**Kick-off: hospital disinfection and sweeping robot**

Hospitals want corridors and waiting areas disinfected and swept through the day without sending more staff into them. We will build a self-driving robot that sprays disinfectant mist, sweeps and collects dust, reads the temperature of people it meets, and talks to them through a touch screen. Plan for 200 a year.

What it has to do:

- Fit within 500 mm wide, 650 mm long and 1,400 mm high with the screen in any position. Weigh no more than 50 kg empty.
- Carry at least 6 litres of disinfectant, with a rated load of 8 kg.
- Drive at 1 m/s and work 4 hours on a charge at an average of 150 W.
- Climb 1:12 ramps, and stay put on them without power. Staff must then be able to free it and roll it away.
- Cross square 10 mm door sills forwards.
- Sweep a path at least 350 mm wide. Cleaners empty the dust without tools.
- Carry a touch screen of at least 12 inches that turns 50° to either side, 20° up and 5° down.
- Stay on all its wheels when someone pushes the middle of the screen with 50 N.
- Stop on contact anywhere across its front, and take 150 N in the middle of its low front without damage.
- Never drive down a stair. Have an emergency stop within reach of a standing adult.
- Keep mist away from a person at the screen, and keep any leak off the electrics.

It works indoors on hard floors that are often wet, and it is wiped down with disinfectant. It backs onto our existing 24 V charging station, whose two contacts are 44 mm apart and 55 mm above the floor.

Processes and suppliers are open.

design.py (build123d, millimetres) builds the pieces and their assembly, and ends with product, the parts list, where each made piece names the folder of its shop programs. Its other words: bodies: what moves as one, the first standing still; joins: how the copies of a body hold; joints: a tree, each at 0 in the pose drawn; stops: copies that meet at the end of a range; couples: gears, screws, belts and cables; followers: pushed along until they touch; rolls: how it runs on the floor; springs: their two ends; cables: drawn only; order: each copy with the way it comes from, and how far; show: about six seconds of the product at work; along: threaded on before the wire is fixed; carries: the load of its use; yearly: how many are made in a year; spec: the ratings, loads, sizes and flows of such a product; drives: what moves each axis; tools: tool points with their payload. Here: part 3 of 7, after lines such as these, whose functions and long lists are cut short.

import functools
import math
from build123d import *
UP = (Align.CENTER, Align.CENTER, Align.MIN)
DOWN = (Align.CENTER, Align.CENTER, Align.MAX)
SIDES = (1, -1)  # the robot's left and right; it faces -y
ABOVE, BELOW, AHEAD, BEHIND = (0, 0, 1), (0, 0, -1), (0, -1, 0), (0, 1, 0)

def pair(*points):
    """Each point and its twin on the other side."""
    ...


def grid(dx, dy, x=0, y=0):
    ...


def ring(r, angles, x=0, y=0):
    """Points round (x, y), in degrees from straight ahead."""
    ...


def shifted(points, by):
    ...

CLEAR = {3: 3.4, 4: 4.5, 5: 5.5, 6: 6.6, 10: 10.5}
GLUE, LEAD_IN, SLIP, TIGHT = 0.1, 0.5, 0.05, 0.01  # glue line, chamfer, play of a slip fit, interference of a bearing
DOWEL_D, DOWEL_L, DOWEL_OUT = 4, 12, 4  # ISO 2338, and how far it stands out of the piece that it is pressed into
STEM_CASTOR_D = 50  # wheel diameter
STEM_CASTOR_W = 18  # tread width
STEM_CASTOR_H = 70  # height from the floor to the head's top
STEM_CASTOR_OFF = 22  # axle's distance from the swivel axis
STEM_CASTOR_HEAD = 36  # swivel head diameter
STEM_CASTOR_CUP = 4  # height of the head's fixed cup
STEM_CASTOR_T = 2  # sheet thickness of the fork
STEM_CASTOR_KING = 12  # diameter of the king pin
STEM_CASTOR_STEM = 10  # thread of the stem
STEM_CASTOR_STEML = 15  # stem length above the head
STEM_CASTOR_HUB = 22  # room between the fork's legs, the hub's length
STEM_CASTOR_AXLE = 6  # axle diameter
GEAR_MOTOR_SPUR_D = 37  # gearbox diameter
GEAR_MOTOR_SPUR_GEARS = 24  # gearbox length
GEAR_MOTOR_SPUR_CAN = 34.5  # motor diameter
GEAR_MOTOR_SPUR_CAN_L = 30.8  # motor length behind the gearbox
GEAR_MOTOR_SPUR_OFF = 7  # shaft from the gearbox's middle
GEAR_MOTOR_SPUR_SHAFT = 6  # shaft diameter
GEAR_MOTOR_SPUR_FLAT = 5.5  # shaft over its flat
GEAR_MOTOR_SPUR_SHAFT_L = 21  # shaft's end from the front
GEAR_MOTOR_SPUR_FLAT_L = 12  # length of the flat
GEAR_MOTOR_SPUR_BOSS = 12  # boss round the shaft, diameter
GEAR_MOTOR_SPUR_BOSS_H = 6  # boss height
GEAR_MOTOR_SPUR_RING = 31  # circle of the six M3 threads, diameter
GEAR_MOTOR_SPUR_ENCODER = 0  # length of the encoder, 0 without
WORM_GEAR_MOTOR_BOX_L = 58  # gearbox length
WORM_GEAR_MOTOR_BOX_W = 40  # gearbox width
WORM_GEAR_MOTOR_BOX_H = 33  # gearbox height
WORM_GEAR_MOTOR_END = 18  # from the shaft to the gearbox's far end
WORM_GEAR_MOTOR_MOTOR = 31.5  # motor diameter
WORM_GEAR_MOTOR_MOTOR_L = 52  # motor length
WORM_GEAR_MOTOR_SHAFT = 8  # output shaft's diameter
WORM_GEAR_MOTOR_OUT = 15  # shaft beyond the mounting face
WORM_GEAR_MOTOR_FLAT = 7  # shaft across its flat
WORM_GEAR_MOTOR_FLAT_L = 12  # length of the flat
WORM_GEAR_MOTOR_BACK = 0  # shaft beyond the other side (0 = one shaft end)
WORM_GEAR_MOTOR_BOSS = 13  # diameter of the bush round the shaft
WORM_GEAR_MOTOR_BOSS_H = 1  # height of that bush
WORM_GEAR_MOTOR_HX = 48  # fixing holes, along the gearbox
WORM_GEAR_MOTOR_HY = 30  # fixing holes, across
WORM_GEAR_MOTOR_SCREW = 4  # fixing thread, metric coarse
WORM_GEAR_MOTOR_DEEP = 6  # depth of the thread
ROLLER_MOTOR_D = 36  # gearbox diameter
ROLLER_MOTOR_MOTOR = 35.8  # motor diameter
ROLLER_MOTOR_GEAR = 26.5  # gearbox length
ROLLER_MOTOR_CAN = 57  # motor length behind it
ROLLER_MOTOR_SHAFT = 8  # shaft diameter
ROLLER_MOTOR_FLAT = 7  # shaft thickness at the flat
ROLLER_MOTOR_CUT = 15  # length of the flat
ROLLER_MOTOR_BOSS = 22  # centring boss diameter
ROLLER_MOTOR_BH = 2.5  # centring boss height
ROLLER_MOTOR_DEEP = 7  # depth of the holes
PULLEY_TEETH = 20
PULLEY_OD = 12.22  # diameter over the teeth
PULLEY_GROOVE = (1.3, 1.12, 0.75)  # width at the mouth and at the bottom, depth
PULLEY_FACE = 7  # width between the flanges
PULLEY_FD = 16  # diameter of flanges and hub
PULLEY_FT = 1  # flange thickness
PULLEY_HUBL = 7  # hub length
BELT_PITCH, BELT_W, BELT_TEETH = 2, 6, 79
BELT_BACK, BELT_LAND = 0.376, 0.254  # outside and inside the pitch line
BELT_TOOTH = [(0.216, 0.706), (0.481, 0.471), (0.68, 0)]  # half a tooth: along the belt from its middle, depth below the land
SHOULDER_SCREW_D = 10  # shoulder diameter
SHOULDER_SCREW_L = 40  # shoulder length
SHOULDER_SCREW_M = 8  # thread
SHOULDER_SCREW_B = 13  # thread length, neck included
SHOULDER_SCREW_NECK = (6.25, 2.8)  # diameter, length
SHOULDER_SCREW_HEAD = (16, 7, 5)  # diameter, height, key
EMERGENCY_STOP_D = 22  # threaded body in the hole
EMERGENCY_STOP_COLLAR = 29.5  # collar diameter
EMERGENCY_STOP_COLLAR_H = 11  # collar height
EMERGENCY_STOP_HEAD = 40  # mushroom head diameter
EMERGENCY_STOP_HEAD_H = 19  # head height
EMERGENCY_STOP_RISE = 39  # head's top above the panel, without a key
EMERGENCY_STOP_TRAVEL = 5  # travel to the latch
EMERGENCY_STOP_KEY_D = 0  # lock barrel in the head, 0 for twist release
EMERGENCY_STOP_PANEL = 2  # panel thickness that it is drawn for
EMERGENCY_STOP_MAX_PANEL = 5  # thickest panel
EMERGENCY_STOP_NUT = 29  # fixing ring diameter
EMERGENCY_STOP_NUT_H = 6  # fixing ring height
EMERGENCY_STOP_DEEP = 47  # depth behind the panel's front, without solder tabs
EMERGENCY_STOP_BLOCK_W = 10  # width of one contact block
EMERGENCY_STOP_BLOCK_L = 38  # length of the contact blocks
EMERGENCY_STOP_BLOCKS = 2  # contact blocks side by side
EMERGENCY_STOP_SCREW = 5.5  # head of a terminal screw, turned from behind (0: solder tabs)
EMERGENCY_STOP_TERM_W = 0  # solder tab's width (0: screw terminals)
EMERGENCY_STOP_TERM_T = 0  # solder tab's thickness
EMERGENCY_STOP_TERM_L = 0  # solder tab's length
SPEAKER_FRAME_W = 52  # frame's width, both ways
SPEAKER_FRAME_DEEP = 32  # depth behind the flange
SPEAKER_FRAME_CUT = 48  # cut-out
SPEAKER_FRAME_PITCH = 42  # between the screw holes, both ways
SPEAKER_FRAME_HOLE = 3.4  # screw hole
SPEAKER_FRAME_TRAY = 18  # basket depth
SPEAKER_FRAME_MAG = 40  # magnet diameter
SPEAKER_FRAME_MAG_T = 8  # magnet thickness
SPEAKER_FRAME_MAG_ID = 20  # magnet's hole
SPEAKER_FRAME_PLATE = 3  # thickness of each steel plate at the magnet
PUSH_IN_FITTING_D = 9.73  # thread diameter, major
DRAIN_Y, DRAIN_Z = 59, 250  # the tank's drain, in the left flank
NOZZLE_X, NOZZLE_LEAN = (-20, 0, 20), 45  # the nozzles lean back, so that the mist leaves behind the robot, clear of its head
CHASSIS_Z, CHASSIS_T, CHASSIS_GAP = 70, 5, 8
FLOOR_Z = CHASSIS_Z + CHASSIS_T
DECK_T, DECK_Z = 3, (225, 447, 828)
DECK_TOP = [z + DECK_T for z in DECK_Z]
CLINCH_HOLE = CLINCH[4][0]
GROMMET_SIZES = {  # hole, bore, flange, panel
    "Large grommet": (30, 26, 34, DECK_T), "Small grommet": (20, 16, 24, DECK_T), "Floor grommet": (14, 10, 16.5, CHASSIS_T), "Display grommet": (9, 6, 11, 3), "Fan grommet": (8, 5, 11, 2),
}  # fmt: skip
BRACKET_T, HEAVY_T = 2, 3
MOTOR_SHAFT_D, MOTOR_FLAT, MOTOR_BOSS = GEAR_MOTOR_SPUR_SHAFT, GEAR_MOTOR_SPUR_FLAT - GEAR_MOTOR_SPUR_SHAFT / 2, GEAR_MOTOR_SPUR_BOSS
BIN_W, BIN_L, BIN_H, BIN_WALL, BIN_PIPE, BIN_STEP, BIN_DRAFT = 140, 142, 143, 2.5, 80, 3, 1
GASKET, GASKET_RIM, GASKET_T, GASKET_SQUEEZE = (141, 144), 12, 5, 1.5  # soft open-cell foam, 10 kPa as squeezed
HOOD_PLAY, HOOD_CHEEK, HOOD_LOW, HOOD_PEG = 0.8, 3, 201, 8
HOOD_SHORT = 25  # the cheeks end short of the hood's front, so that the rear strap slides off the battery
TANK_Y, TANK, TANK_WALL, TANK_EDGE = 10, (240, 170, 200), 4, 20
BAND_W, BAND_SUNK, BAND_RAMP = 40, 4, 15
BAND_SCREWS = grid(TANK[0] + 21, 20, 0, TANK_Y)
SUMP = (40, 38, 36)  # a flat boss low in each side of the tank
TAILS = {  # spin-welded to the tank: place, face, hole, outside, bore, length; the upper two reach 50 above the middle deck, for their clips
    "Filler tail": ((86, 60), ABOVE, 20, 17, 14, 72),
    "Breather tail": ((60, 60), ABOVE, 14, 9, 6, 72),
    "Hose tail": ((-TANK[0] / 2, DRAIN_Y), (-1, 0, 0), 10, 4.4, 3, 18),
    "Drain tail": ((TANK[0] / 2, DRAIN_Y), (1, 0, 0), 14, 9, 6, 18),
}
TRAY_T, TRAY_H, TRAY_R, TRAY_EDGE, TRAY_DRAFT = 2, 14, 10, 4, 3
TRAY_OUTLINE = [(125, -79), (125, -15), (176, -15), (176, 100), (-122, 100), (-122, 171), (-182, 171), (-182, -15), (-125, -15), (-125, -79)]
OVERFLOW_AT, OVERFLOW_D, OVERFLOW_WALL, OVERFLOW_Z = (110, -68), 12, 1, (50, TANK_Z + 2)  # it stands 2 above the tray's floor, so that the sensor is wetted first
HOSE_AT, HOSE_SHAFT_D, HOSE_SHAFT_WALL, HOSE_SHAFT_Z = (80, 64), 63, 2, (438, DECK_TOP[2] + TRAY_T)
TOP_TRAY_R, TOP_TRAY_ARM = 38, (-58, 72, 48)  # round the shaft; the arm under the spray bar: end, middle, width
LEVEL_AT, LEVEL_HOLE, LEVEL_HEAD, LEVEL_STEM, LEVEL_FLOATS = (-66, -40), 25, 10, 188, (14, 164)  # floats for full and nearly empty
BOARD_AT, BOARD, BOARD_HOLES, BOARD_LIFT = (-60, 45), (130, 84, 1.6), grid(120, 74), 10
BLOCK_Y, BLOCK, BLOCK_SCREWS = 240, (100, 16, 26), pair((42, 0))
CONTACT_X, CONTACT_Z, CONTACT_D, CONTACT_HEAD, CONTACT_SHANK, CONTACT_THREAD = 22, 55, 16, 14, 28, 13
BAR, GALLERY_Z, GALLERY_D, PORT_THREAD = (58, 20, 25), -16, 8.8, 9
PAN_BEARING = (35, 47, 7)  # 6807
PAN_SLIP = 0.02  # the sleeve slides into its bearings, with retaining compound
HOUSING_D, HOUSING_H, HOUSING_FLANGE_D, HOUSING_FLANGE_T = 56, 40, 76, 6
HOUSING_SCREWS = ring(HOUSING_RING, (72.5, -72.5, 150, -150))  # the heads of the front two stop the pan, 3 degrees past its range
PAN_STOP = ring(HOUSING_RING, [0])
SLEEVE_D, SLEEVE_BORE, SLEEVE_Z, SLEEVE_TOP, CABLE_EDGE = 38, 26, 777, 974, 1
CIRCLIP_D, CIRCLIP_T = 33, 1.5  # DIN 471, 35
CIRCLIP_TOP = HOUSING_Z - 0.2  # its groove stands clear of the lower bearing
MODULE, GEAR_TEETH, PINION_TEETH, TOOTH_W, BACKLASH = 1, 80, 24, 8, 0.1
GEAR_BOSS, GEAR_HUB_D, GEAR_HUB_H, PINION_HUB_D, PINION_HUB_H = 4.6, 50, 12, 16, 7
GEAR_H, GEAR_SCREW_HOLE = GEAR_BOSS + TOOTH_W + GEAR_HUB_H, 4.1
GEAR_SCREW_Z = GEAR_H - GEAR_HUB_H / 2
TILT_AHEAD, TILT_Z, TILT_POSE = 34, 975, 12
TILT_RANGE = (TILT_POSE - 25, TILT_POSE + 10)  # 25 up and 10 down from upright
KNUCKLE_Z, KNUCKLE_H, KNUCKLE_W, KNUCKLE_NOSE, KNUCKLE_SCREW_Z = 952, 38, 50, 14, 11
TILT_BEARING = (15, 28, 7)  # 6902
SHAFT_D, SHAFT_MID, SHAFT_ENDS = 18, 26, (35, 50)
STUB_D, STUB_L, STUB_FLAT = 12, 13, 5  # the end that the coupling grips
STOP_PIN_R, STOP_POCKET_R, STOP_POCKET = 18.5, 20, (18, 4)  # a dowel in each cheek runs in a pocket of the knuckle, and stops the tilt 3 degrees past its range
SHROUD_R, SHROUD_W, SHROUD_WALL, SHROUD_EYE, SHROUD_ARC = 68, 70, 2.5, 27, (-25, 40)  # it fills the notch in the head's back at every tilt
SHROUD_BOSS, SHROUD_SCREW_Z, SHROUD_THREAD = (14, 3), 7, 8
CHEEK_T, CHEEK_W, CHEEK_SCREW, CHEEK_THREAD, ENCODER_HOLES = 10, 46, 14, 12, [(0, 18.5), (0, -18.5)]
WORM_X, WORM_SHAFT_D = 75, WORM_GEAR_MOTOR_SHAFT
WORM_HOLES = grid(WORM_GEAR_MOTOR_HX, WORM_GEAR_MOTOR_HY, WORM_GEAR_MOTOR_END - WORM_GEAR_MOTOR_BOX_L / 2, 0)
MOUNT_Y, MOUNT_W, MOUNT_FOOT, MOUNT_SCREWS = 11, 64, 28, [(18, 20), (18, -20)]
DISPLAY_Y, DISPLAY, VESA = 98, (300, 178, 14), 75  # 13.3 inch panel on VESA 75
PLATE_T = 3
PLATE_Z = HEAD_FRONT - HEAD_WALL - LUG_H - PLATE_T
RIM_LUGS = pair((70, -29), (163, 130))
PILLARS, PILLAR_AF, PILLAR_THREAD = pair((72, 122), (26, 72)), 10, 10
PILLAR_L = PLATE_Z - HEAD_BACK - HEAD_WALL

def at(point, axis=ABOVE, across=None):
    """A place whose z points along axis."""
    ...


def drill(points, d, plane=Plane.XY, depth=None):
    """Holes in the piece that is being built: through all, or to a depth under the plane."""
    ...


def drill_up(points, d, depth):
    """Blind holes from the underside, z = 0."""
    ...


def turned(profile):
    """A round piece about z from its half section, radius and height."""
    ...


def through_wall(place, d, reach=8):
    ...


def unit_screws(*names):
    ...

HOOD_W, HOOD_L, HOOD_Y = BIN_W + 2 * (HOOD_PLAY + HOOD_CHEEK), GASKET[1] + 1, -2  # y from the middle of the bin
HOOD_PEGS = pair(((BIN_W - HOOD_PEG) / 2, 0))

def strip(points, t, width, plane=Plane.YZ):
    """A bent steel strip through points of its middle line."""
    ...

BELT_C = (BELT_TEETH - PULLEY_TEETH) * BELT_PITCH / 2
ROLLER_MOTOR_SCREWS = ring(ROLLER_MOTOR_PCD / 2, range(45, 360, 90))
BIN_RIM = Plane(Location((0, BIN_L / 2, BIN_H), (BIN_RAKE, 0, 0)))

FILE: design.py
def make_bin_hood():
    """A wedge under the lower deck that carries the gasket, with a cheek on each side to guide the bin. Its origin is the bin's."""
    top, inner, back = Plane.XY.offset(DECK_Z[0] - FLOOR_Z), BIN_W / 2 + HOOD_PLAY, HOOD_Y + HOOD_L / 2
    front = back - HOOD_L + HOOD_SHORT
    with BuildPart() as hood:
        with BuildSketch(top):
            with Locations((0, HOOD_Y)):
                Rectangle(HOOD_W, HOOD_L)
                RectangleRounded(*(size - 2 * GASKET_RIM for size in GASKET), 6, mode=Mode.SUBTRACT)
        extrude(amount=HOOD_LOW - DECK_Z[0])
        split(bisect_by=BIN_RIM.offset(GASKET_T - GASKET_SQUEEZE), keep=Keep.TOP)
        with BuildSketch(top):  # the cheeks flare at the back
            Polygon((inner, front), (HOOD_W / 2, front), (HOOD_W / 2, back), (HOOD_W / 2 - 1, back), (inner, back - 10), align=None)
            mirror(about=Plane.YZ)
        extrude(amount=DECK_Z[0] - HOOD_LOW, dir=BELOW)
        with Locations(top), Locations(*HOOD_PEGS):
            Cylinder(HOOD_PEG / 2, DECK_T, align=UP)
        chamfer(hood.edges().group_by(Axis.Z)[-1], LEAD_IN)
    return hood.part


def tank_body(inset):
    """With a groove round its middle for the band."""
    with BuildPart() as body:
        with Locations((0, 0, TANK[2] / 2)):
            Box(*[v - 2 * inset for v in TANK])
        fillet(body.edges(), TANK_EDGE - inset)
        floor = BAND_W / 2 + inset / 8
        for y, sunk in ((-TANK[1], -1), (-floor - BAND_RAMP, -1), (-floor, BAND_SUNK), (floor, BAND_SUNK), (floor + BAND_RAMP, -1), (TANK[1], -1)):
            with BuildSketch(Plane.XZ.offset(y)):
                with Locations((0, TANK[2] / 2)):
                    RectangleRounded(TANK[0] - 2 * (sunk + inset), TANK[2] - 2 * (sunk + inset), TANK_EDGE - sunk - inset)
        loft(ruled=True, mode=Mode.INTERSECT)
        sump = Box(*[v - 2 * inset for v in SUMP], mode=Mode.PRIVATE)
        with Locations(*pair(((TANK[0] - SUMP[0]) / 2, DRAIN_Y - TANK_Y, SUMP[2] / 2))):
            add(sump.fillet(TANK_WALL + 2 - inset, sump.edges()))
    return body.part


def on_tank(place, face):
    return at((place[0], place[1] - TANK_Y, TANK[2] if face == ABOVE else SUMP[2] / 2), face)


TANK_HOLES = [(on_tank(place, face), hole) for place, face, hole, *_ in (*TAILS.values(), (LEVEL_AT, ABOVE, LEVEL_HOLE))]


def make_tank():
    with BuildPart() as tank:
        add(tank_body(0))
        add(tank_body(TANK_WALL), mode=Mode.SUBTRACT)
        for place, hole in TANK_HOLES:
            through_wall(place, hole)
    return tank.part


TRAY_SCREWS = BAND_SCREWS + unit_screws("Pump")


def tray_body(inset, high):
    with BuildPart() as body:
        with BuildSketch(Plane.XY.offset(inset)) as plan:
            Polygon(*TRAY_OUTLINE, align=None)
            fillet(plan.vertices(), TRAY_R)
            if inset:
                offset(amount=-inset)
        extrude(amount=high - inset, taper=-TRAY_DRAFT)
        fillet(body.faces().sort_by(Axis.Z)[0].edges(), TRAY_EDGE - inset)
    return body.part


def make_drip_tray():
    """Under tank and pump; its screws are set in sealant."""
    with BuildPart() as tray:
        add(tray_body(0, TRAY_H))
        add(tray_body(TRAY_T, TRAY_H + 1), mode=Mode.SUBTRACT)
        drill(TRAY_SCREWS, CLEAR[4])
        drill([OVERFLOW_AT], OVERFLOW_D + 2 * GLUE)
    return tray.part


def make_top_tray():
    """On the upper deck, under spray bar and filler."""
    end, middle, width = TOP_TRAY_ARM
    with BuildPart() as tray:
        for inset, mode in ((0, Mode.ADD), (TRAY_T, Mode.SUBTRACT)):
            with BuildSketch(Plane.XY.offset(inset)):
                with Locations(HOSE_AT):
                    Circle(TOP_TRAY_R - inset)
                with Locations(((end + HOSE_AT[0]) / 2, middle)):
                    RectangleRounded(HOSE_AT[0] - end - 2 * inset, width - 2 * inset, TRAY_R - inset)
            extrude(amount=TRAY_H - inset, mode=mode)
        drill([HOSE_AT], HOSE_SHAFT_D + 4 * GLUE)
    return tray.part


def make_hose_shaft():
    return tube(HOSE_SHAFT_D, HOSE_SHAFT_D - 2 * HOSE_SHAFT_WALL, HOSE_SHAFT_Z[1] - HOSE_SHAFT_Z[0])


def make_overflow_pipe():
    return tube(OVERFLOW_D, OVERFLOW_D - 2 * OVERFLOW_WALL, OVERFLOW_Z[1] - OVERFLOW_Z[0])


BAR_INLET = Plane(at((BAR[0] / 2, 0, GALLERY_Z), (1, 0, 0)))
BAR_DEEP = BAR[0] / 2 - NOZZLE_X[0] + 2


def make_spray_bar():
    """Bonded under its cover; a gallery feeds the nozzles, and the inlet's seal seats on a milled face."""
    with BuildPart() as bar:
        Box(*BAR, align=DOWN)
        drill([(0, 0)], GALLERY_D, BAR_INLET, BAR_DEEP)
        drill([(0, 0)], PUSH_IN_FITTING_D, BAR_INLET, PORT_THREAD)  # G1/8
        drill([(x, 0) for x in NOZZLE_X], 5, Plane.XY, -GALLERY_Z)
    return bar.part


def make_contact_block():
    with BuildPart() as block:
        Box(*BLOCK, align=DOWN)
        drill(BLOCK_SCREWS, CLEAR[4])
        drill(pair((CONTACT_X, CONTACT_Z - CHASSIS_Z)), CLEAR[5], Plane.XZ)
    return block.part


CONTACT_PROFILE = [(0, 0), (CONTACT_D / 2 - 1, 0), (CONTACT_D / 2, 1), (CONTACT_D / 2, CONTACT_HEAD), (2.5, CONTACT_HEAD), (2.5, CONTACT_HEAD + CONTACT_SHANK - 0.6), (1.9, CONTACT_HEAD + CONTACT_SHANK), (0, CONTACT_HEAD + CONTACT_SHANK)]


def make_charging_contact():
    return turned(CONTACT_PROFILE)


def make_control_board():
    with BuildPart() as board:
        with BuildSketch():
            RectangleRounded(*BOARD[:2], 3)
        extrude(amount=BOARD[2])
        drill(BOARD_HOLES, 3.2)
    return board.part


# ---------------------------------------------------------------- neck and head joints

HOUSING_SEAT, HOUSING_NECK = (PAN_BEARING[1] - TIGHT) / 2, PAN_BEARING[1] / 2 - 1.5
HOUSING_FACE = HOUSING_H - DECK_T
HOUSING_PROFILE = [
    (HOUSING_SEAT + LEAD_IN, 0), (HOUSING_D / 2, 0), (HOUSING_D / 2, HOUSING_FACE - HOUSING_FLANGE_T), (HOUSING_FLANGE_D / 2, HOUSING_FACE - HOUSING_FLANGE_T),
    (HOUSING_FLANGE_D / 2, HOUSING_FACE), (HOUSING_D / 2, HOUSING_FACE), (HOUSING_D / 2, HOUSING_H - LEAD_IN), (HOUSING_D / 2 - LEAD_IN, HOUSING_H),
    (HOUSING_SEAT + LEAD_IN, HOUSING_H), (HOUSING_SEAT, HOUSING_H - LEAD_IN), (HOUSING_SEAT, HOUSING_H - PAN_BEARING[2]), (HOUSING_NECK, HOUSING_H - PAN_BEARING[2]),
    (HOUSING_NECK, PAN_BEARING[2]), (HOUSING_SEAT, PAN_BEARING[2]), (HOUSING_SEAT, LEAD_IN),
]  # fmt: skip


def make_pan_housing():
    with BuildPart() as housing:
        add(turned(HOUSING_PROFILE))
        drill(HOUSING_SCREWS, 4)
    return housing.part


SLEEVE_L, SLEEVE_SEAT, SLEEVE_R = SLEEVE_TOP - SLEEVE_Z, (PAN_BEARING[0] - PAN_SLIP) / 2, (SLEEVE_D - SLIP) / 2
SLEEVE_GROOVE, SLEEVE_STEP = CIRCLIP_TOP - SLEEVE_Z, DECK_TOP[2] + GEAR_H - SLEEVE_Z
SLEEVE_PROFILE = [
    (SLEEVE_BORE / 2 + CABLE_EDGE, 0), (SLEEVE_SEAT - LEAD_IN, 0), (SLEEVE_SEAT, LEAD_IN), (SLEEVE_SEAT, SLEEVE_GROOVE - 1.6), (CIRCLIP_D / 2, SLEEVE_GROOVE - 1.6),
    (CIRCLIP_D / 2, SLEEVE_GROOVE), (SLEEVE_SEAT, SLEEVE_GROOVE), (SLEEVE_SEAT, SLEEVE_STEP), (SLEEVE_R, SLEEVE_STEP),
    (SLEEVE_R, SLEEVE_L - LEAD_IN), (SLEEVE_R - LEAD_IN, SLEEVE_L), (SLEEVE_BORE / 2, SLEEVE_L), (SLEEVE_BORE / 2, CABLE_EDGE),
]  # fmt: skip


SLEEVE_THREADS = {4: DECK_TOP[2] + GEAR_SCREW_Z - SLEEVE_Z, 5: KNUCKLE_Z + KNUCKLE_SCREW_Z - SLEEVE_Z}  # for gear and knuckle: size, height


def make_neck_sleeve():
    with BuildPart() as sleeve:
        add(turned(SLEEVE_PROFILE))
        for d, z in SLEEVE_THREADS.items():
            drill([(0, z)], d, Plane.YZ)
    return sleeve.part


def teeth(count):
    """The outline of a 20 degree involute wheel, with a tooth on +x."""
    pitch_r, angle = MODULE * count / 2, math.radians(20)
    base_r, root_r, tip_r = pitch_r * math.cos(angle), pitch_r - 1.25 * MODULE, pitch_r + MODULE

    def flank(r, side, k):
        roll = math.acos(min(base_r / r, 1))
        half = (math.pi * MODULE / 2 - BACKLASH) / (2 * pitch_r) + math.tan(angle) - angle - math.tan(roll) + roll
        return Vector(r, 0).rotate(Axis.Z, math.degrees(side * half) + 360 * k / count)

    edges = []
    for k in range(count):
        rise, fall = ([flank(r, side, k) for r in (root_r, pitch_r, tip_r)] for side in (-1, 1))
        edges += [Edge.make_three_point_arc(*rise), Edge.make_line(rise[-1], fall[-1]), Edge.make_three_point_arc(*fall[::-1]), Edge.make_line(fall[0], flank(root_r, -1, k + 1))]
    return Face(Wire(edges))


def gear_blank(count, bore, boss, hub_d, hub_h):
    tip, r, top = MODULE * (count + 2) / 2, bore / 2, boss + TOOTH_W + hub_h
    foot = [(r + 2.2, 0), (r + 2.2, boss)] if boss else []
    return [(r + 0.3, 0), *foot, (tip, boss), (tip, boss + TOOTH_W), (hub_d / 2, boss + TOOTH_W), (hub_d / 2, top), (r + 0.3, top), (r, top - 0.3), (r, 0.3)]


GEAR_PROFILE = gear_blank(GEAR_TEETH, PAN_BEARING[0] + 2 * SLIP, GEAR_BOSS, GEAR_HUB_D, GEAR_HUB_H)
PINION_PROFILE = gear_blank(PINION_TEETH, MOTOR_SHAFT_D, 0, PINION_HUB_D, PINION_HUB_H)
PINION_SET_Z = TOOTH_W + PINION_HUB_H / 2


def gear(profile, count, low):
    with BuildPart() as wheel:
        add(turned(profile))
        with BuildSketch(Plane.XY.offset(low)):
            Circle(MODULE * count)
            add(teeth(count), mode=Mode.SUBTRACT)
        extrude(amount=TOOTH_W, mode=Mode.SUBTRACT)
    return wheel.part


def make_pan_gear():
    with BuildPart() as wheel:
        add(gear(GEAR_PROFILE, GEAR_TEETH, GEAR_BOSS))
        drill([(0, GEAR_SCREW_Z)], GEAR_SCREW_HOLE, Plane.YZ)  # two screws into the sleeve carry the torque
        drill(PAN_STOP, 4)
    return wheel.part


def make_pan_pinion():
    with BuildPart() as wheel:
        add(gear(PINION_PROFILE, PINION_TEETH, 0))
        drill([(0, 0)], 3, Plane(at((0, PINION_HUB_D / 2, PINION_SET_Z), BEHIND)), PINION_HUB_D / 2)
    return wheel.part


SOCKET_D, SOCKET_H, SHAFT_ON_KNUCKLE = SLEEVE_D, SLEEVE_TOP - KNUCKLE_Z, (-TILT_AHEAD, TILT_Z - KNUCKLE_Z)
KNUCKLE_TOP = Plane.XY.offset(KNUCKLE_H)
KNUCKLE_BACK = Plane(at((0, KNUCKLE_W / 2, SHAFT_ON_KNUCKLE[1] + SHROUD_SCREW_Z), BEHIND))
STOP_POCKET_AT = ring(STOP_POCKET_R, [90 + sum(TILT_RANGE) / 2 - TILT_POSE], *SHAFT_ON_KNUCKLE)[0]  # behind the shaft, in the middle of the dowel's way


def make_neck_knuckle():
    with BuildPart() as knuckle:
        with BuildSketch() as plan:
            with Locations((0, KNUCKLE_W / 2)):
                Rectangle(KNUCKLE_W, KNUCKLE_W / 2 + TILT_AHEAD + KNUCKLE_NOSE, align=(Align.CENTER, Align.MAX))
            fillet(plan.vertices().group_by(Axis.Y)[-1], 18)
            fillet(plan.vertices().group_by(Axis.Y)[0], 3)
        extrude(amount=KNUCKLE_H)
        drill([(0, 0)], SLEEVE_BORE)
        drill_up([(0, 0)], SOCKET_D, SOCKET_H)
        chamfer(knuckle.edges().filter_by(lambda e: e.is_closed).group_by(Axis.Z)[0], LEAD_IN)
        chamfer(knuckle.edges().filter_by(lambda e: e.is_closed).group_by(Axis.Z)[-1], CABLE_EDGE)
        drill([SHAFT_ON_KNUCKLE], SHAFT_D, Plane.YZ)
        drill([(0, KNUCKLE_SCREW_Z)], CLEAR[5], Plane.YZ)
        drill([(0, -TILT_AHEAD)], CLEAR[5], KNUCKLE_TOP, KNUCKLE_H - SHAFT_ON_KNUCKLE[1])
        drill([(0, 0)], 4, KNUCKLE_BACK, SHROUD_THREAD)
        for side in SIDES:
            drill([(0, 0)], STOP_POCKET[0], Plane(at((side * KNUCKLE_W / 2, *STOP_POCKET_AT), (side, 0, 0))), STOP_POCKET[1])
    return knuckle.part


SHROUD_FOOT = TILT_AHEAD + KNUCKLE_W / 2  # the knuckle's back, from the tilt axis


def make_neck_shroud():
    """A curved guard about the tilt axis. Its boss is screwed to the knuckle's back, and hooks over its top."""
    low, high = SHROUD_ARC
    width, t, top = *SHROUD_BOSS, KNUCKLE_H - SHAFT_ON_KNUCKLE[1]
    with BuildPart() as boss:
        with BuildSketch(Plane.YZ):
            Polygon((SHROUD_FOOT, 0), (SHROUD_R, 0), (SHROUD_R, top + t), (SHROUD_FOOT - 8, top + t), (SHROUD_FOOT - 8, top), (SHROUD_FOOT, top), align=None)
            Circle(SHROUD_R - SHROUD_WALL / 2, mode=Mode.INTERSECT)
        extrude(amount=width / 2, both=True)
    with BuildPart() as shroud:
        with BuildSketch(Plane.XY.rotated((low, 0, 0))):
            with Locations((0, SHROUD_EYE)):
                Rectangle(SHROUD_W, SHROUD_R - SHROUD_EYE, align=(Align.CENTER, Align.MIN))
                Rectangle(SHROUD_W - 2 * SHROUD_WALL, SHROUD_R - SHROUD_EYE - SHROUD_WALL, align=(Align.CENTER, Align.MIN), mode=Mode.SUBTRACT)
        revolve(axis=Axis.X, revolution_arc=high - low)
        add(boss.part)
        with Locations(at((0, SHROUD_R, SHROUD_SCREW_Z), BEHIND)):
            CounterBoreHole(CLEAR[4] / 2, 4, SHROUD_R - SHROUD_FOOT - t, SHROUD_R - SHROUD_FOOT)
    return shroud.part

SHAFT_SEAT, SHAFT_R, STUB_R, STUB_X = (TILT_BEARING[0] + TIGHT) / 2, (SHAFT_D - SLIP) / 2, (STUB_D - SLIP) / 2, SHAFT_ENDS[1] - STUB_L
SHAFT_PROFILE = [
    (3.05, -SHAFT_ENDS[0]), (SHAFT_SEAT - LEAD_IN, -SHAFT_ENDS[0]), (SHAFT_SEAT, LEAD_IN - SHAFT_ENDS[0]), (SHAFT_SEAT, -SHAFT_MID), (SHAFT_R - 0.3, -SHAFT_MID), (SHAFT_R, 0.3 - SHAFT_MID),
    (SHAFT_R, SHAFT_MID - 0.3), (SHAFT_R - 0.3, SHAFT_MID), (SHAFT_SEAT, SHAFT_MID), (SHAFT_SEAT, STUB_X - LEAD_IN), (SHAFT_SEAT - LEAD_IN, STUB_X),
    (STUB_R, STUB_X), (STUB_R, SHAFT_ENDS[1] - LEAD_IN), (STUB_R - LEAD_IN, SHAFT_ENDS[1]), (0, SHAFT_ENDS[1]), (0, 3 - SHAFT_ENDS[0]), (3.05, 3 - SHAFT_ENDS[0]),
]  # fmt: skip


def make_tilt_shaft():
    """One end has a flat for the coupling, the other takes the encoder's magnet."""
    with BuildPart() as shaft:
        add(turned(SHAFT_PROFILE))
        drill([(0, 0)], 5, Plane.XZ)
        with Locations((0, STUB_FLAT, STUB_X + 1)):
            Box(STUB_D, STUB_D, STUB_L, align=(Align.CENTER, Align.MIN, Align.MIN), mode=Mode.SUBTRACT)
    return shaft.part


CHEEK_SEAT, CHEEK_BORE = TILT_BEARING[1] - TIGHT, TILT_BEARING[1] - 3
CHEEK_FOOT = Plane(at((PLATE_Z, 0, CHEEK_T / 2), (1, 0, 0)))


def make_tilt_cheek():
    with BuildPart() as cheek:
        with BuildSketch() as outline:
            with Locations((PLATE_Z, 0)):
                Rectangle(PLATE_Z + CHEEK_W / 2, CHEEK_W, align=(Align.MAX, Align.CENTER))
            fillet(outline.vertices().group_by(Axis.X)[0], 18)
        extrude(amount=CHEEK_T)
        drill([(0, 0)], CHEEK_BORE)
        drill_up([(0, 0)], CHEEK_SEAT, TILT_BEARING[2])
        chamfer(cheek.edges().filter_by(lambda e: e.is_closed).group_by(Axis.Z)[0], LEAD_IN)
        drill(ENCODER_HOLES, 3)
        drill([(-STOP_PIN_R, 0)], DOWEL_D - TIGHT)
        drill(pair((CHEEK_SCREW, 0)), 4, CHEEK_FOOT, CHEEK_THREAD)
    return cheek.part


def make_motor_mount():
    """Its foot lies behind the head plate, at z = 0, and its web carries the tilt motor."""
    t = BRACKET_T
    with BuildPart() as mount:
        add(strip([(-MOUNT_FOOT, t / 2), (t / 2, t / 2), (t / 2, PLATE_Z + WORM_GEAR_MOTOR_BOX_W / 2 + 2)], t, MOUNT_W, Plane.XZ))
        drill([(-x, y) for x, y in MOUNT_SCREWS], CLINCH_HOLE)
        drill([(-MOUNT_Y, PLATE_Z)], 14, Plane.YZ)
        drill([(-x - MOUNT_Y, PLATE_Z + y) for x, y in WORM_HOLES], CLEAR[4], Plane.YZ)
    return mount.part


CHEEK_SCREWS = grid(2 * SHAFT_MID + CHEEK_T, 2 * CHEEK_SCREW)
VESA_PEGS = grid(VESA, VESA, 0, DISPLAY_Y)
PLATE_OUTLINE = [(86, -42), (108, -24), (108, 72), (174, 112), (174, 148)]


def make_head_plate():
    with BuildPart() as plate:
        with BuildSketch() as outline:
            Polygon(*PLATE_OUTLINE, *[(-x, y) for x, y in PLATE_OUTLINE[::-1]], align=None)
            fillet(outline.vertices(), 8)
        extrude(amount=PLATE_T)
        drill(VESA_PEGS, GROMMET_SIZES["Display grommet"][0])
        drill(CHEEK_SCREWS + PILLARS + RIM_LUGS + shifted(MOUNT_SCREWS, (WORM_X, MOUNT_Y)), CLEAR[4])
        drill([(0, DISPLAY_Y)], 44)  # the display's sockets
    return plate.part


def make_head_pillar():
    with BuildPart() as pillar:
        with BuildSketch():
            RegularPolygon(PILLAR_AF / 2, 6, major_radius=False)
        extrude(amount=PILLAR_L)
        drill([(0, 0)], 4, Plane.XY.offset(PILLAR_L), PILLAR_THREAD)
        drill_up([(0, 0)], 4, PILLAR_THREAD)
    return pillar.part


# ---------------------------------------------------------------- catalogue units


STEM_CASTOR_CENTRE = (STEM_CASTOR_OFF, 0, STEM_CASTOR_D / 2 - STEM_CASTOR_H)


def make_stem_castor_head():
    with BuildPart() as head:
        Cylinder(STEM_CASTOR_HEAD / 2, STEM_CASTOR_CUP, align=DOWN)
        fillet(head.edges().sort_by(Axis.Z)[-1], STEM_CASTOR_CUP * 0.5)
        Cylinder(STEM_CASTOR_KING / 2, STEM_CASTOR_CUP + STEM_CASTOR_T + 2.4, align=DOWN)
        with Locations((0, 0, -STEM_CASTOR_CUP - STEM_CASTOR_T - 0.4)):
            Cylinder(STEM_CASTOR_KING / 2 + 2.5, 2, align=DOWN)  # the king pin's riveted end, under the fork
        Cylinder(STEM_CASTOR_STEM / 2, STEM_CASTOR_STEML, align=UP)
        chamfer(head.edges().sort_by(Axis.Z)[-1], 1)
    return head.part


def make_stem_castor_fork():
    top = -STEM_CASTOR_CUP - 0.2
    with BuildPart() as fork:
        with BuildSketch(Plane.XY.offset(top)):
            Circle(STEM_CASTOR_HEAD / 2)
            Rectangle(STEM_CASTOR_HEAD * 0.7, STEM_CASTOR_HUB + 2 * STEM_CASTOR_T)
        extrude(amount=-STEM_CASTOR_T)
        for side in SIDES:  # the legs trail back to the axle
            with BuildSketch(Plane.XZ.offset(side * (STEM_CASTOR_HUB + STEM_CASTOR_T) / 2)):
                with Locations((0, top - STEM_CASTOR_T / 2)):
                    Rectangle(STEM_CASTOR_HEAD * 0.7, STEM_CASTOR_T)
                with Locations(STEM_CASTOR_CENTRE[::2]):
                    Circle(STEM_CASTOR_AXLE * 1.3)
                make_hull()
            extrude(amount=STEM_CASTOR_T / 2, both=True)
        with Locations(Location(STEM_CASTOR_CENTRE, (90, 0, 0))):
            Cylinder(STEM_CASTOR_AXLE * 0.85, STEM_CASTOR_HUB + 2 * STEM_CASTOR_T + STEM_CASTOR_AXLE * 0.8)  # axle heads
            Cylinder(STEM_CASTOR_AXLE * 0.85, STEM_CASTOR_HUB, mode=Mode.SUBTRACT)
            Cylinder(STEM_CASTOR_AXLE / 2, STEM_CASTOR_HUB)
        Cylinder(STEM_CASTOR_KING / 2 + 0.1, 2 * (STEM_CASTOR_CUP + STEM_CASTOR_T + 0.2), mode=Mode.SUBTRACT)
    return fork.part


def make_stem_castor_wheel():
    with BuildPart() as wheel:
        with Locations(Location(STEM_CASTOR_CENTRE, (90, 0, 0))):
            Cylinder(STEM_CASTOR_D / 2, STEM_CASTOR_W)
            fillet(wheel.edges().filter_by(GeomType.CIRCLE), STEM_CASTOR_W * 0.2)
            Cylinder(STEM_CASTOR_D * 0.37, STEM_CASTOR_W, mode=Mode.SUBTRACT)
            Cylinder(STEM_CASTOR_D * 0.37, STEM_CASTOR_W * 0.5)  # the wheel's web, set in from the tread
            Cylinder(STEM_CASTOR_AXLE * 1.15, STEM_CASTOR_HUB - 0.4)
            Cylinder(STEM_CASTOR_AXLE / 2 + 0.1, STEM_CASTOR_HUB, mode=Mode.SUBTRACT)
    return wheel.part


def make_gear_motor_spur_motor():
    end = -GEAR_MOTOR_SPUR_GEARS - GEAR_MOTOR_SPUR_CAN_L
    top = Align.CENTER, Align.CENTER, Align.MAX
    with BuildPart() as motor:
        with Locations((0, -GEAR_MOTOR_SPUR_OFF, 0)):
            Cylinder(GEAR_MOTOR_SPUR_D / 2, 3, align=top)  # front plate
            Cylinder(GEAR_MOTOR_SPUR_D / 2 - 0.3, GEAR_MOTOR_SPUR_GEARS, align=top)
            with Locations((0, 0, 1 - GEAR_MOTOR_SPUR_GEARS)):
                Cylinder(GEAR_MOTOR_SPUR_D / 2, 1, align=top)
            with Locations((0, 0, -GEAR_MOTOR_SPUR_GEARS)):
                Cylinder(GEAR_MOTOR_SPUR_CAN / 2, GEAR_MOTOR_SPUR_CAN_L, align=top)
            with PolarLocations(GEAR_MOTOR_SPUR_RING / 2, 6, 30):
                Cylinder(1.5, 6, mode=Mode.SUBTRACT)
        fillet(motor.edges().filter_by(GeomType.CIRCLE).group_by(Axis.Z)[0], 2)
        Cylinder(GEAR_MOTOR_SPUR_BOSS / 2, GEAR_MOTOR_SPUR_BOSS_H, align=(Align.CENTER, Align.CENTER, Align.MIN))
        Cylinder(GEAR_MOTOR_SPUR_SHAFT / 2 + 0.03, 2 * GEAR_MOTOR_SPUR_BOSS_H, mode=Mode.SUBTRACT)
        with Locations((0, -GEAR_MOTOR_SPUR_OFF, end)):
            Cylinder(5, 2.5, align=top)  # rear bearing
        with Locations((-11, -GEAR_MOTOR_SPUR_OFF, end), (11, -GEAR_MOTOR_SPUR_OFF, end)):
            Box(0.5, 3, 6, align=top)  # terminals
        if GEAR_MOTOR_SPUR_ENCODER:
            with Locations((0, -GEAR_MOTOR_SPUR_OFF, end - 2.5)):
                Cylinder(GEAR_MOTOR_SPUR_CAN / 2 - 1, 1.6, align=top)  # its board, on the rear bearing and terminals
                Cylinder(7, GEAR_MOTOR_SPUR_ENCODER - 2.5, align=top)  # magnet on the motor's rear shaft
                with Locations((0, -11, 0)):
                    Box(15, 6, 7, align=top)  # plug for six wires
    return motor.part


def make_gear_motor_spur_shaft():
    with BuildPart() as shaft:
        with Locations((0, 0, -GEAR_MOTOR_SPUR_BOSS_H + 0.1)):
            Cylinder(GEAR_MOTOR_SPUR_SHAFT / 2, GEAR_MOTOR_SPUR_SHAFT_L + GEAR_MOTOR_SPUR_BOSS_H - 0.1, align=(Align.CENTER, Align.CENTER, Align.MIN))
        chamfer(shaft.edges().group_by(Axis.Z)[-1], 0.5)
        with Locations((0, GEAR_MOTOR_SPUR_FLAT - GEAR_MOTOR_SPUR_SHAFT / 2, GEAR_MOTOR_SPUR_SHAFT_L - GEAR_MOTOR_SPUR_FLAT_L)):
            Box(GEAR_MOTOR_SPUR_SHAFT, GEAR_MOTOR_SPUR_SHAFT, GEAR_MOTOR_SPUR_FLAT_L, align=(Align.CENTER, Align.MIN, Align.MIN), mode=Mode.SUBTRACT)
    return shaft.part


def make_worm_gear_motor_gearbox():
    mid = WORM_GEAR_MOTOR_END - WORM_GEAR_MOTOR_BOX_L / 2
    with BuildPart() as gearbox:
        with Locations((mid, 0, -WORM_GEAR_MOTOR_BOX_H / 2)):
            Box(WORM_GEAR_MOTOR_BOX_L, WORM_GEAR_MOTOR_BOX_W, WORM_GEAR_MOTOR_BOX_H)
        fillet(gearbox.edges().filter_by(Axis.Z), 3)
        with BuildSketch(Plane.XY.offset(-2)):
            with Locations((mid, 0)):
                RectangleRounded(WORM_GEAR_MOTOR_BOX_L, WORM_GEAR_MOTOR_BOX_W, 3)
                RectangleRounded(WORM_GEAR_MOTOR_BOX_L - 0.8, WORM_GEAR_MOTOR_BOX_W - 0.8, 2.6, mode=Mode.SUBTRACT)
        extrude(amount=-0.4, mode=Mode.SUBTRACT)  # the joint under the cover plate
        with Locations((0, 0, WORM_GEAR_MOTOR_BOSS_H / 2)):
            Cylinder(WORM_GEAR_MOTOR_BOSS / 2, WORM_GEAR_MOTOR_BOSS_H)
        with Locations((0, 0, -WORM_GEAR_MOTOR_BOX_H / 2)):
            Cylinder(WORM_GEAR_MOTOR_SHAFT / 2 + 0.05, 2 * WORM_GEAR_MOTOR_BOX_H, mode=Mode.SUBTRACT)
        with Locations(*[(mid + x * WORM_GEAR_MOTOR_HX / 2, y * WORM_GEAR_MOTOR_HY / 2, -WORM_GEAR_MOTOR_DEEP / 2) for x in (-1, 1) for y in (-1, 1)]):
            Cylinder(WORM_GEAR_MOTOR_SCREW / 2, WORM_GEAR_MOTOR_DEEP, mode=Mode.SUBTRACT)
    return gearbox.part


def make_worm_gear_motor_motor():
    back = WORM_GEAR_MOTOR_END - WORM_GEAR_MOTOR_BOX_L - WORM_GEAR_MOTOR_MOTOR_L
    with BuildPart() as motor:
        with Locations(Location((back + WORM_GEAR_MOTOR_MOTOR_L / 2, 0, -WORM_GEAR_MOTOR_BOX_H / 2), (0, 90, 0))):
            Cylinder(WORM_GEAR_MOTOR_MOTOR / 2, WORM_GEAR_MOTOR_MOTOR_L)
        fillet(motor.faces().sort_by(Axis.X)[0].edges(), 1.5)
        with Locations(Location((back - 1.2, 0, -WORM_GEAR_MOTOR_BOX_H / 2), (0, 90, 0))):
            Cylinder(WORM_GEAR_MOTOR_MOTOR * 0.2, 2.4)  # the rear bearing
    return motor.part


def make_worm_gear_motor_tags():
    back = WORM_GEAR_MOTOR_END - WORM_GEAR_MOTOR_BOX_L - WORM_GEAR_MOTOR_MOTOR_L
    with BuildPart() as tags:
        with Locations((back - 4, WORM_GEAR_MOTOR_MOTOR * 0.33, -WORM_GEAR_MOTOR_BOX_H / 2), (back - 4, -WORM_GEAR_MOTOR_MOTOR * 0.33, -WORM_GEAR_MOTOR_BOX_H / 2)):
            Box(8, 0.5, 2.8)
            Cylinder(0.6, 3, rotation=(90, 0, 0), mode=Mode.SUBTRACT)
    return tags.part


def make_worm_gear_motor_shaft():
    with BuildPart() as shaft:
        with Locations((0, 0, (WORM_GEAR_MOTOR_OUT - WORM_GEAR_MOTOR_BOX_H - WORM_GEAR_MOTOR_BACK) / 2)):
            Cylinder(WORM_GEAR_MOTOR_SHAFT / 2, WORM_GEAR_MOTOR_OUT + WORM_GEAR_MOTOR_BOX_H + WORM_GEAR_MOTOR_BACK)
        chamfer(shaft.edges().filter_by(GeomType.CIRCLE), 0.4)
        with Locations((WORM_GEAR_MOTOR_FLAT, 0, WORM_GEAR_MOTOR_OUT - WORM_GEAR_MOTOR_FLAT_L / 2)):
            Box(WORM_GEAR_MOTOR_SHAFT, WORM_GEAR_MOTOR_SHAFT, WORM_GEAR_MOTOR_FLAT_L, mode=Mode.SUBTRACT)
        if WORM_GEAR_MOTOR_BACK:
            with Locations((WORM_GEAR_MOTOR_FLAT, 0, WORM_GEAR_MOTOR_FLAT_L / 2 - WORM_GEAR_MOTOR_BOX_H - WORM_GEAR_MOTOR_BACK)):
                Box(WORM_GEAR_MOTOR_SHAFT, WORM_GEAR_MOTOR_SHAFT, WORM_GEAR_MOTOR_FLAT_L, mode=Mode.SUBTRACT)
    return shaft.part


def make_roller_motor_gearbox():
    with BuildPart() as box:
        Cylinder(ROLLER_MOTOR_D / 2, ROLLER_MOTOR_GEAR, align=DOWN)
        chamfer(box.edges().filter_by(GeomType.CIRCLE), 0.4)
        Cylinder(ROLLER_MOTOR_BOSS / 2, ROLLER_MOTOR_BH, align=UP)
        drill(ROLLER_MOTOR_SCREWS, 3, depth=ROLLER_MOTOR_DEEP)
        Cylinder(ROLLER_MOTOR_SHAFT / 2 + 0.1, 2 * ROLLER_MOTOR_DEEP, mode=Mode.SUBTRACT)
    return box.part


ROLLER_MOTOR_END, ROLLER_MOTOR_TAGS = -ROLLER_MOTOR_GEAR - ROLLER_MOTOR_CAN, pair((ROLLER_MOTOR_MOTOR * 0.33, 0))


def make_roller_motor_motor():
    with BuildPart() as motor:
        with Locations((0, 0, ROLLER_MOTOR_END)):
            Cylinder(ROLLER_MOTOR_MOTOR / 2, ROLLER_MOTOR_CAN, align=UP)
            fillet(motor.edges().group_by(Axis.Z)[0], 1)
            Cylinder(ROLLER_MOTOR_MOTOR * 0.16, 2, align=DOWN)  # rear bearing
            with Locations(*ROLLER_MOTOR_TAGS):
                Box(0.5, 3.2, 6, align=DOWN)
    return motor.part


def flatted_shaft(low, high, play=0.0):
    with BuildPart() as shaft:
        with Locations((0, 0, low)):
            Cylinder((ROLLER_MOTOR_SHAFT - play) / 2, high - low, align=UP)
        chamfer(shaft.edges().group_by(Axis.Z)[-1], 0.4)
        with Locations((ROLLER_MOTOR_FLAT, 0, high)):
            Box(ROLLER_MOTOR_SHAFT, ROLLER_MOTOR_SHAFT, ROLLER_MOTOR_CUT, align=DOWN, mode=Mode.SUBTRACT)
    return shaft.part


PULLEY_L, PULLEY_SET = PULLEY_HUBL + 2 * PULLEY_FT + PULLEY_FACE, at((PULLEY_FD / 2, 0, PULLEY_HUBL / 2), (1, 0, 0))


def make_pulley():
    """With the set screw's thread on +x; its second one is not drawn"""
    mouth, bottom, deep = PULLEY_GROOVE
    with BuildSketch() as groove:
        Polygon((0.3, mouth / 2), (-deep, bottom / 2), (-deep, -bottom / 2), (0.3, -mouth / 2), align=None)
        fillet(groove.vertices().sort_by(Axis.X)[:2], 0.5)
    with BuildPart() as pulley:
        Cylinder(PULLEY_FD / 2, PULLEY_HUBL + PULLEY_FT, align=UP)
        with BuildSketch(Plane.XY.offset(PULLEY_HUBL + PULLEY_FT)):
            Circle(PULLEY_OD / 2)
            with PolarLocations(PULLEY_OD / 2, PULLEY_TEETH):
                add(groove.sketch, mode=Mode.SUBTRACT)
        extrude(amount=PULLEY_FACE)
        with Locations((0, 0, PULLEY_L)):
            Cylinder(PULLEY_FD / 2, PULLEY_FT, align=DOWN)
        drill([(0, 0)], ROLLER_MOTOR_SHAFT)
        drill([(0, 0)], 3, Plane(PULLEY_SET), PULLEY_FD / 2)
    return pulley.part


BELT_R = PULLEY_TEETH * BELT_PITCH / (2 * math.pi)


def on_belt(s, h):
    """The point that lies s along the loop, clockwise from the top of the first pulley, and h outside the pitch line."""
    laps, s = divmod(s, BELT_TEETH * BELT_PITCH / 2)
    turn = max(s - BELT_C, 0) / BELT_R
    x, y = min(s, BELT_C) + (BELT_R + h) * math.sin(turn), (BELT_R + h) * math.cos(turn)
    return (BELT_C - x, -y) if laps else (x, y)


def make_belt():
    tooth = [(side * u, -BELT_LAND - depth) for side in (-1, 1) for u, depth in BELT_TOOTH[::side]]
    with BuildPart() as belt:
        with BuildSketch():
            with Locations((BELT_C / 2, 0)):
                SlotCenterToCenter(BELT_C, 2 * (BELT_R + BELT_BACK))
            Polygon(*[on_belt((k + 0.5) * BELT_PITCH + u, h) for k in range(BELT_TEETH) for u, h in tooth][::-1], align=None, mode=Mode.SUBTRACT)
        extrude(amount=BELT_W / 2, both=True)
    return belt.part


def make_shoulder_screw():
    """The shoulder's end is z = 0."""
    (neck, relief), (head, high, key) = SHOULDER_SCREW_NECK, SHOULDER_SCREW_HEAD
    r, m, top = SHOULDER_SCREW_D / 2, SHOULDER_SCREW_M / 2, SHOULDER_SCREW_L + high
    with BuildPart() as bolt:
        add(turned([
            (0, -SHOULDER_SCREW_B), (m - 0.75, -SHOULDER_SCREW_B), (m, 0.75 - SHOULDER_SCREW_B), (m, -relief), (neck / 2, -relief), (neck / 2, 0), (r - 0.3, 0), (r, 0.3),
            (r, SHOULDER_SCREW_L), (head / 2, SHOULDER_SCREW_L), (head / 2, top - LEAD_IN), (head / 2 - LEAD_IN, top), (0, top),
        ]))  # fmt: skip
        with BuildSketch(Plane.XY.offset(top)):
            RegularPolygon(key / 2, 6, major_radius=False)
        extrude(amount=-0.6 * high, mode=Mode.SUBTRACT)
    return bolt.part


def make_emergency_stop_body():
    with BuildPart() as body:
        Cylinder(EMERGENCY_STOP_COLLAR / 2, EMERGENCY_STOP_COLLAR_H, align=(Align.CENTER, Align.CENTER, Align.MIN))
        fillet(body.edges().group_by(Axis.Z)[-1], 1.2)
        Cylinder(EMERGENCY_STOP_D / 2, EMERGENCY_STOP_MAX_PANEL + EMERGENCY_STOP_NUT_H + 2, rotation=(180, 0, 0), align=(Align.CENTER, Align.CENTER, Align.MIN))
        with Locations((0, 0, EMERGENCY_STOP_COLLAR_H)):
            Cylinder(0.41 * EMERGENCY_STOP_D + 0.15, 2 * EMERGENCY_STOP_TRAVEL + 2, mode=Mode.SUBTRACT)  # the head's stem slides here
    return body.part


def make_emergency_stop_head():
    with BuildPart() as head:
        with Locations((0, 0, EMERGENCY_STOP_RISE - EMERGENCY_STOP_HEAD_H / 2)):
            Cylinder(EMERGENCY_STOP_HEAD / 2, EMERGENCY_STOP_HEAD_H)
        fillet(head.edges().group_by(Axis.Z)[-1], 0.5 * EMERGENCY_STOP_HEAD_H)
        fillet(head.edges().group_by(Axis.Z)[0], 1.5)
        with Locations((0, 0, EMERGENCY_STOP_COLLAR_H - 0.8)):
            Cylinder(0.41 * EMERGENCY_STOP_D, EMERGENCY_STOP_RISE - EMERGENCY_STOP_COLLAR_H - 2, align=(Align.CENTER, Align.CENTER, Align.MIN))
        if EMERGENCY_STOP_KEY_D:
            with Locations((0, 0, EMERGENCY_STOP_RISE - 1)):
                Cylinder(EMERGENCY_STOP_KEY_D / 2, 5, align=(Align.CENTER, Align.CENTER, Align.MIN))
            with Locations((0, 0, EMERGENCY_STOP_RISE + 4)):
                Box(2, 0.55 * EMERGENCY_STOP_KEY_D, 6, mode=Mode.SUBTRACT)  # keyway
        else:
            with BuildSketch(Plane.XY.offset(EMERGENCY_STOP_RISE)):  # arrows that show the way to turn
                for a in (0, 120, 240):
                    SlotArc(CenterArc((0, 0), 0.19 * EMERGENCY_STOP_HEAD, a, 60), 0.035 * EMERGENCY_STOP_HEAD)
                    with Locations(Location((0.19 * EMERGENCY_STOP_HEAD * math.cos(math.radians(a)), 0.19 * EMERGENCY_STOP_HEAD * math.sin(math.radians(a)), 0), (0, 0, a + 30))):
                        RegularPolygon(0.07 * EMERGENCY_STOP_HEAD, 3)
            extrude(amount=-0.7, mode=Mode.SUBTRACT)
    return head.part


def make_emergency_stop_nut():
    with BuildPart() as nut:
        with Locations((0, 0, -EMERGENCY_STOP_PANEL - EMERGENCY_STOP_NUT_H / 2)):
            Cylinder(EMERGENCY_STOP_NUT / 2, EMERGENCY_STOP_NUT_H)
            with PolarLocations(EMERGENCY_STOP_NUT / 2, 12):
                Cylinder(0.05 * EMERGENCY_STOP_NUT, EMERGENCY_STOP_NUT_H, mode=Mode.SUBTRACT)
            Cylinder(EMERGENCY_STOP_D / 2, EMERGENCY_STOP_NUT_H, mode=Mode.SUBTRACT)
    return nut.part


def make_emergency_stop_contacts():
    top = -EMERGENCY_STOP_MAX_PANEL - EMERGENCY_STOP_NUT_H - 2
    with BuildPart() as contacts:
        with Locations((0, 0, top - 3)):
            Box(EMERGENCY_STOP_COLLAR, EMERGENCY_STOP_COLLAR, 6)  # coupling on the body's end
        fillet(contacts.edges().filter_by(Axis.Z), 2)
        with Locations((0, 0, (top - 6 - EMERGENCY_STOP_DEEP) / 2)):
            with GridLocations(EMERGENCY_STOP_BLOCK_W, 0, EMERGENCY_STOP_BLOCKS, 1):
                Box(EMERGENCY_STOP_BLOCK_W - 0.3, EMERGENCY_STOP_BLOCK_L, EMERGENCY_STOP_DEEP + top - 6)
        if EMERGENCY_STOP_SCREW:
            with GridLocations(EMERGENCY_STOP_BLOCK_W, EMERGENCY_STOP_BLOCK_L, EMERGENCY_STOP_BLOCKS, 2):
                with Locations((0, 0, 8 - EMERGENCY_STOP_DEEP)):
                    Box(4.5, 12, 4.5, mode=Mode.SUBTRACT)  # the wire goes in at the block's end
            with GridLocations(EMERGENCY_STOP_BLOCK_W, EMERGENCY_STOP_BLOCK_L - 10, EMERGENCY_STOP_BLOCKS, 2):
                with Locations((0, 0, -EMERGENCY_STOP_DEEP)):
                    Cylinder(EMERGENCY_STOP_SCREW / 2 + 0.5, 6, mode=Mode.SUBTRACT)
                with Locations((0, 0, 2.2 - EMERGENCY_STOP_DEEP)):
                    Cylinder(EMERGENCY_STOP_SCREW / 2, 2.4)  # terminal screw, sunk
                with Locations((0, 0, 1 - EMERGENCY_STOP_DEEP)):
                    Box(EMERGENCY_STOP_SCREW, 1, 1.6, mode=Mode.SUBTRACT)
        else:
            with Locations((0, 0, -EMERGENCY_STOP_DEEP - EMERGENCY_STOP_TERM_L / 2)):
                with GridLocations(EMERGENCY_STOP_BLOCK_W, EMERGENCY_STOP_BLOCK_L - 1.6 * EMERGENCY_STOP_TERM_W, EMERGENCY_STOP_BLOCKS, 2):
                    Box(EMERGENCY_STOP_TERM_W, EMERGENCY_STOP_TERM_T, EMERGENCY_STOP_TERM_L)
    return contacts.part


def make_speaker_frame_frame():
    a, b = SPEAKER_FRAME_CUT / 2 - 1.5, min(SPEAKER_FRAME_MAG / 2 + 3, SPEAKER_FRAME_CUT / 2 - 2)
    with BuildPart() as frame:
        with BuildSketch(Plane.XZ):  # 0.8 mm sheet, pressed to a bowl
            with BuildLine():
                Polyline((0, -SPEAKER_FRAME_TRAY), (b, -SPEAKER_FRAME_TRAY), (a + 0.9, 0), (a + 0.9, 0.8), (a, 0.8), (b - 0.9, -SPEAKER_FRAME_TRAY + 0.8), (0, -SPEAKER_FRAME_TRAY + 0.8), close=True)
            make_face()
        revolve(axis=Axis.Z)
        with PolarLocations((a + b) / 2, 4):
            with Locations((0, 0, -SPEAKER_FRAME_TRAY * 0.48)):
                Box(12, SPEAKER_FRAME_CUT * 0.42, SPEAKER_FRAME_TRAY * 0.5, mode=Mode.SUBTRACT)  # windows behind the cone
        with BuildSketch():
            with BuildSketch(mode=Mode.PRIVATE) as rounds:
                Circle(SPEAKER_FRAME_W / 2)
                with GridLocations(SPEAKER_FRAME_PITCH, SPEAKER_FRAME_PITCH, 2, 2):
                    Circle(SPEAKER_FRAME_HOLE)
            make_hull(rounds.sketch.edges())
            Circle(a, mode=Mode.SUBTRACT)
            with GridLocations(SPEAKER_FRAME_PITCH, SPEAKER_FRAME_PITCH, 2, 2):
                Circle(SPEAKER_FRAME_HOLE / 2, mode=Mode.SUBTRACT)
        extrude(amount=0.8)
        with Locations((0, 0, -SPEAKER_FRAME_TRAY), (0, 0, -SPEAKER_FRAME_TRAY - SPEAKER_FRAME_PLATE - SPEAKER_FRAME_MAG_T)):
            Cylinder(SPEAKER_FRAME_MAG / 2 - 1, SPEAKER_FRAME_PLATE, align=(Align.CENTER, Align.CENTER, Align.MAX))
        with Locations((0, 0, -SPEAKER_FRAME_TRAY)):
            Cylinder(SPEAKER_FRAME_MAG_ID / 2 - 2, SPEAKER_FRAME_DEEP - SPEAKER_FRAME_TRAY, align=(Align.CENTER, Align.CENTER, Align.MAX))  # the pole
    return frame.part


def make_speaker_frame_magnet():
    with BuildPart() as magnet:
        with Locations((0, 0, -SPEAKER_FRAME_TRAY - SPEAKER_FRAME_PLATE)):
            Cylinder(SPEAKER_FRAME_MAG / 2, SPEAKER_FRAME_MAG_T, align=(Align.CENTER, Align.CENTER, Align.MAX))
            Cylinder(SPEAKER_FRAME_MAG_ID / 2, SPEAKER_FRAME_MAG_T, align=(Align.CENTER, Align.CENTER, Align.MAX), mode=Mode.SUBTRACT)
        chamfer(magnet.edges().filter_by(GeomType.CIRCLE), 0.5)
    return magnet.part
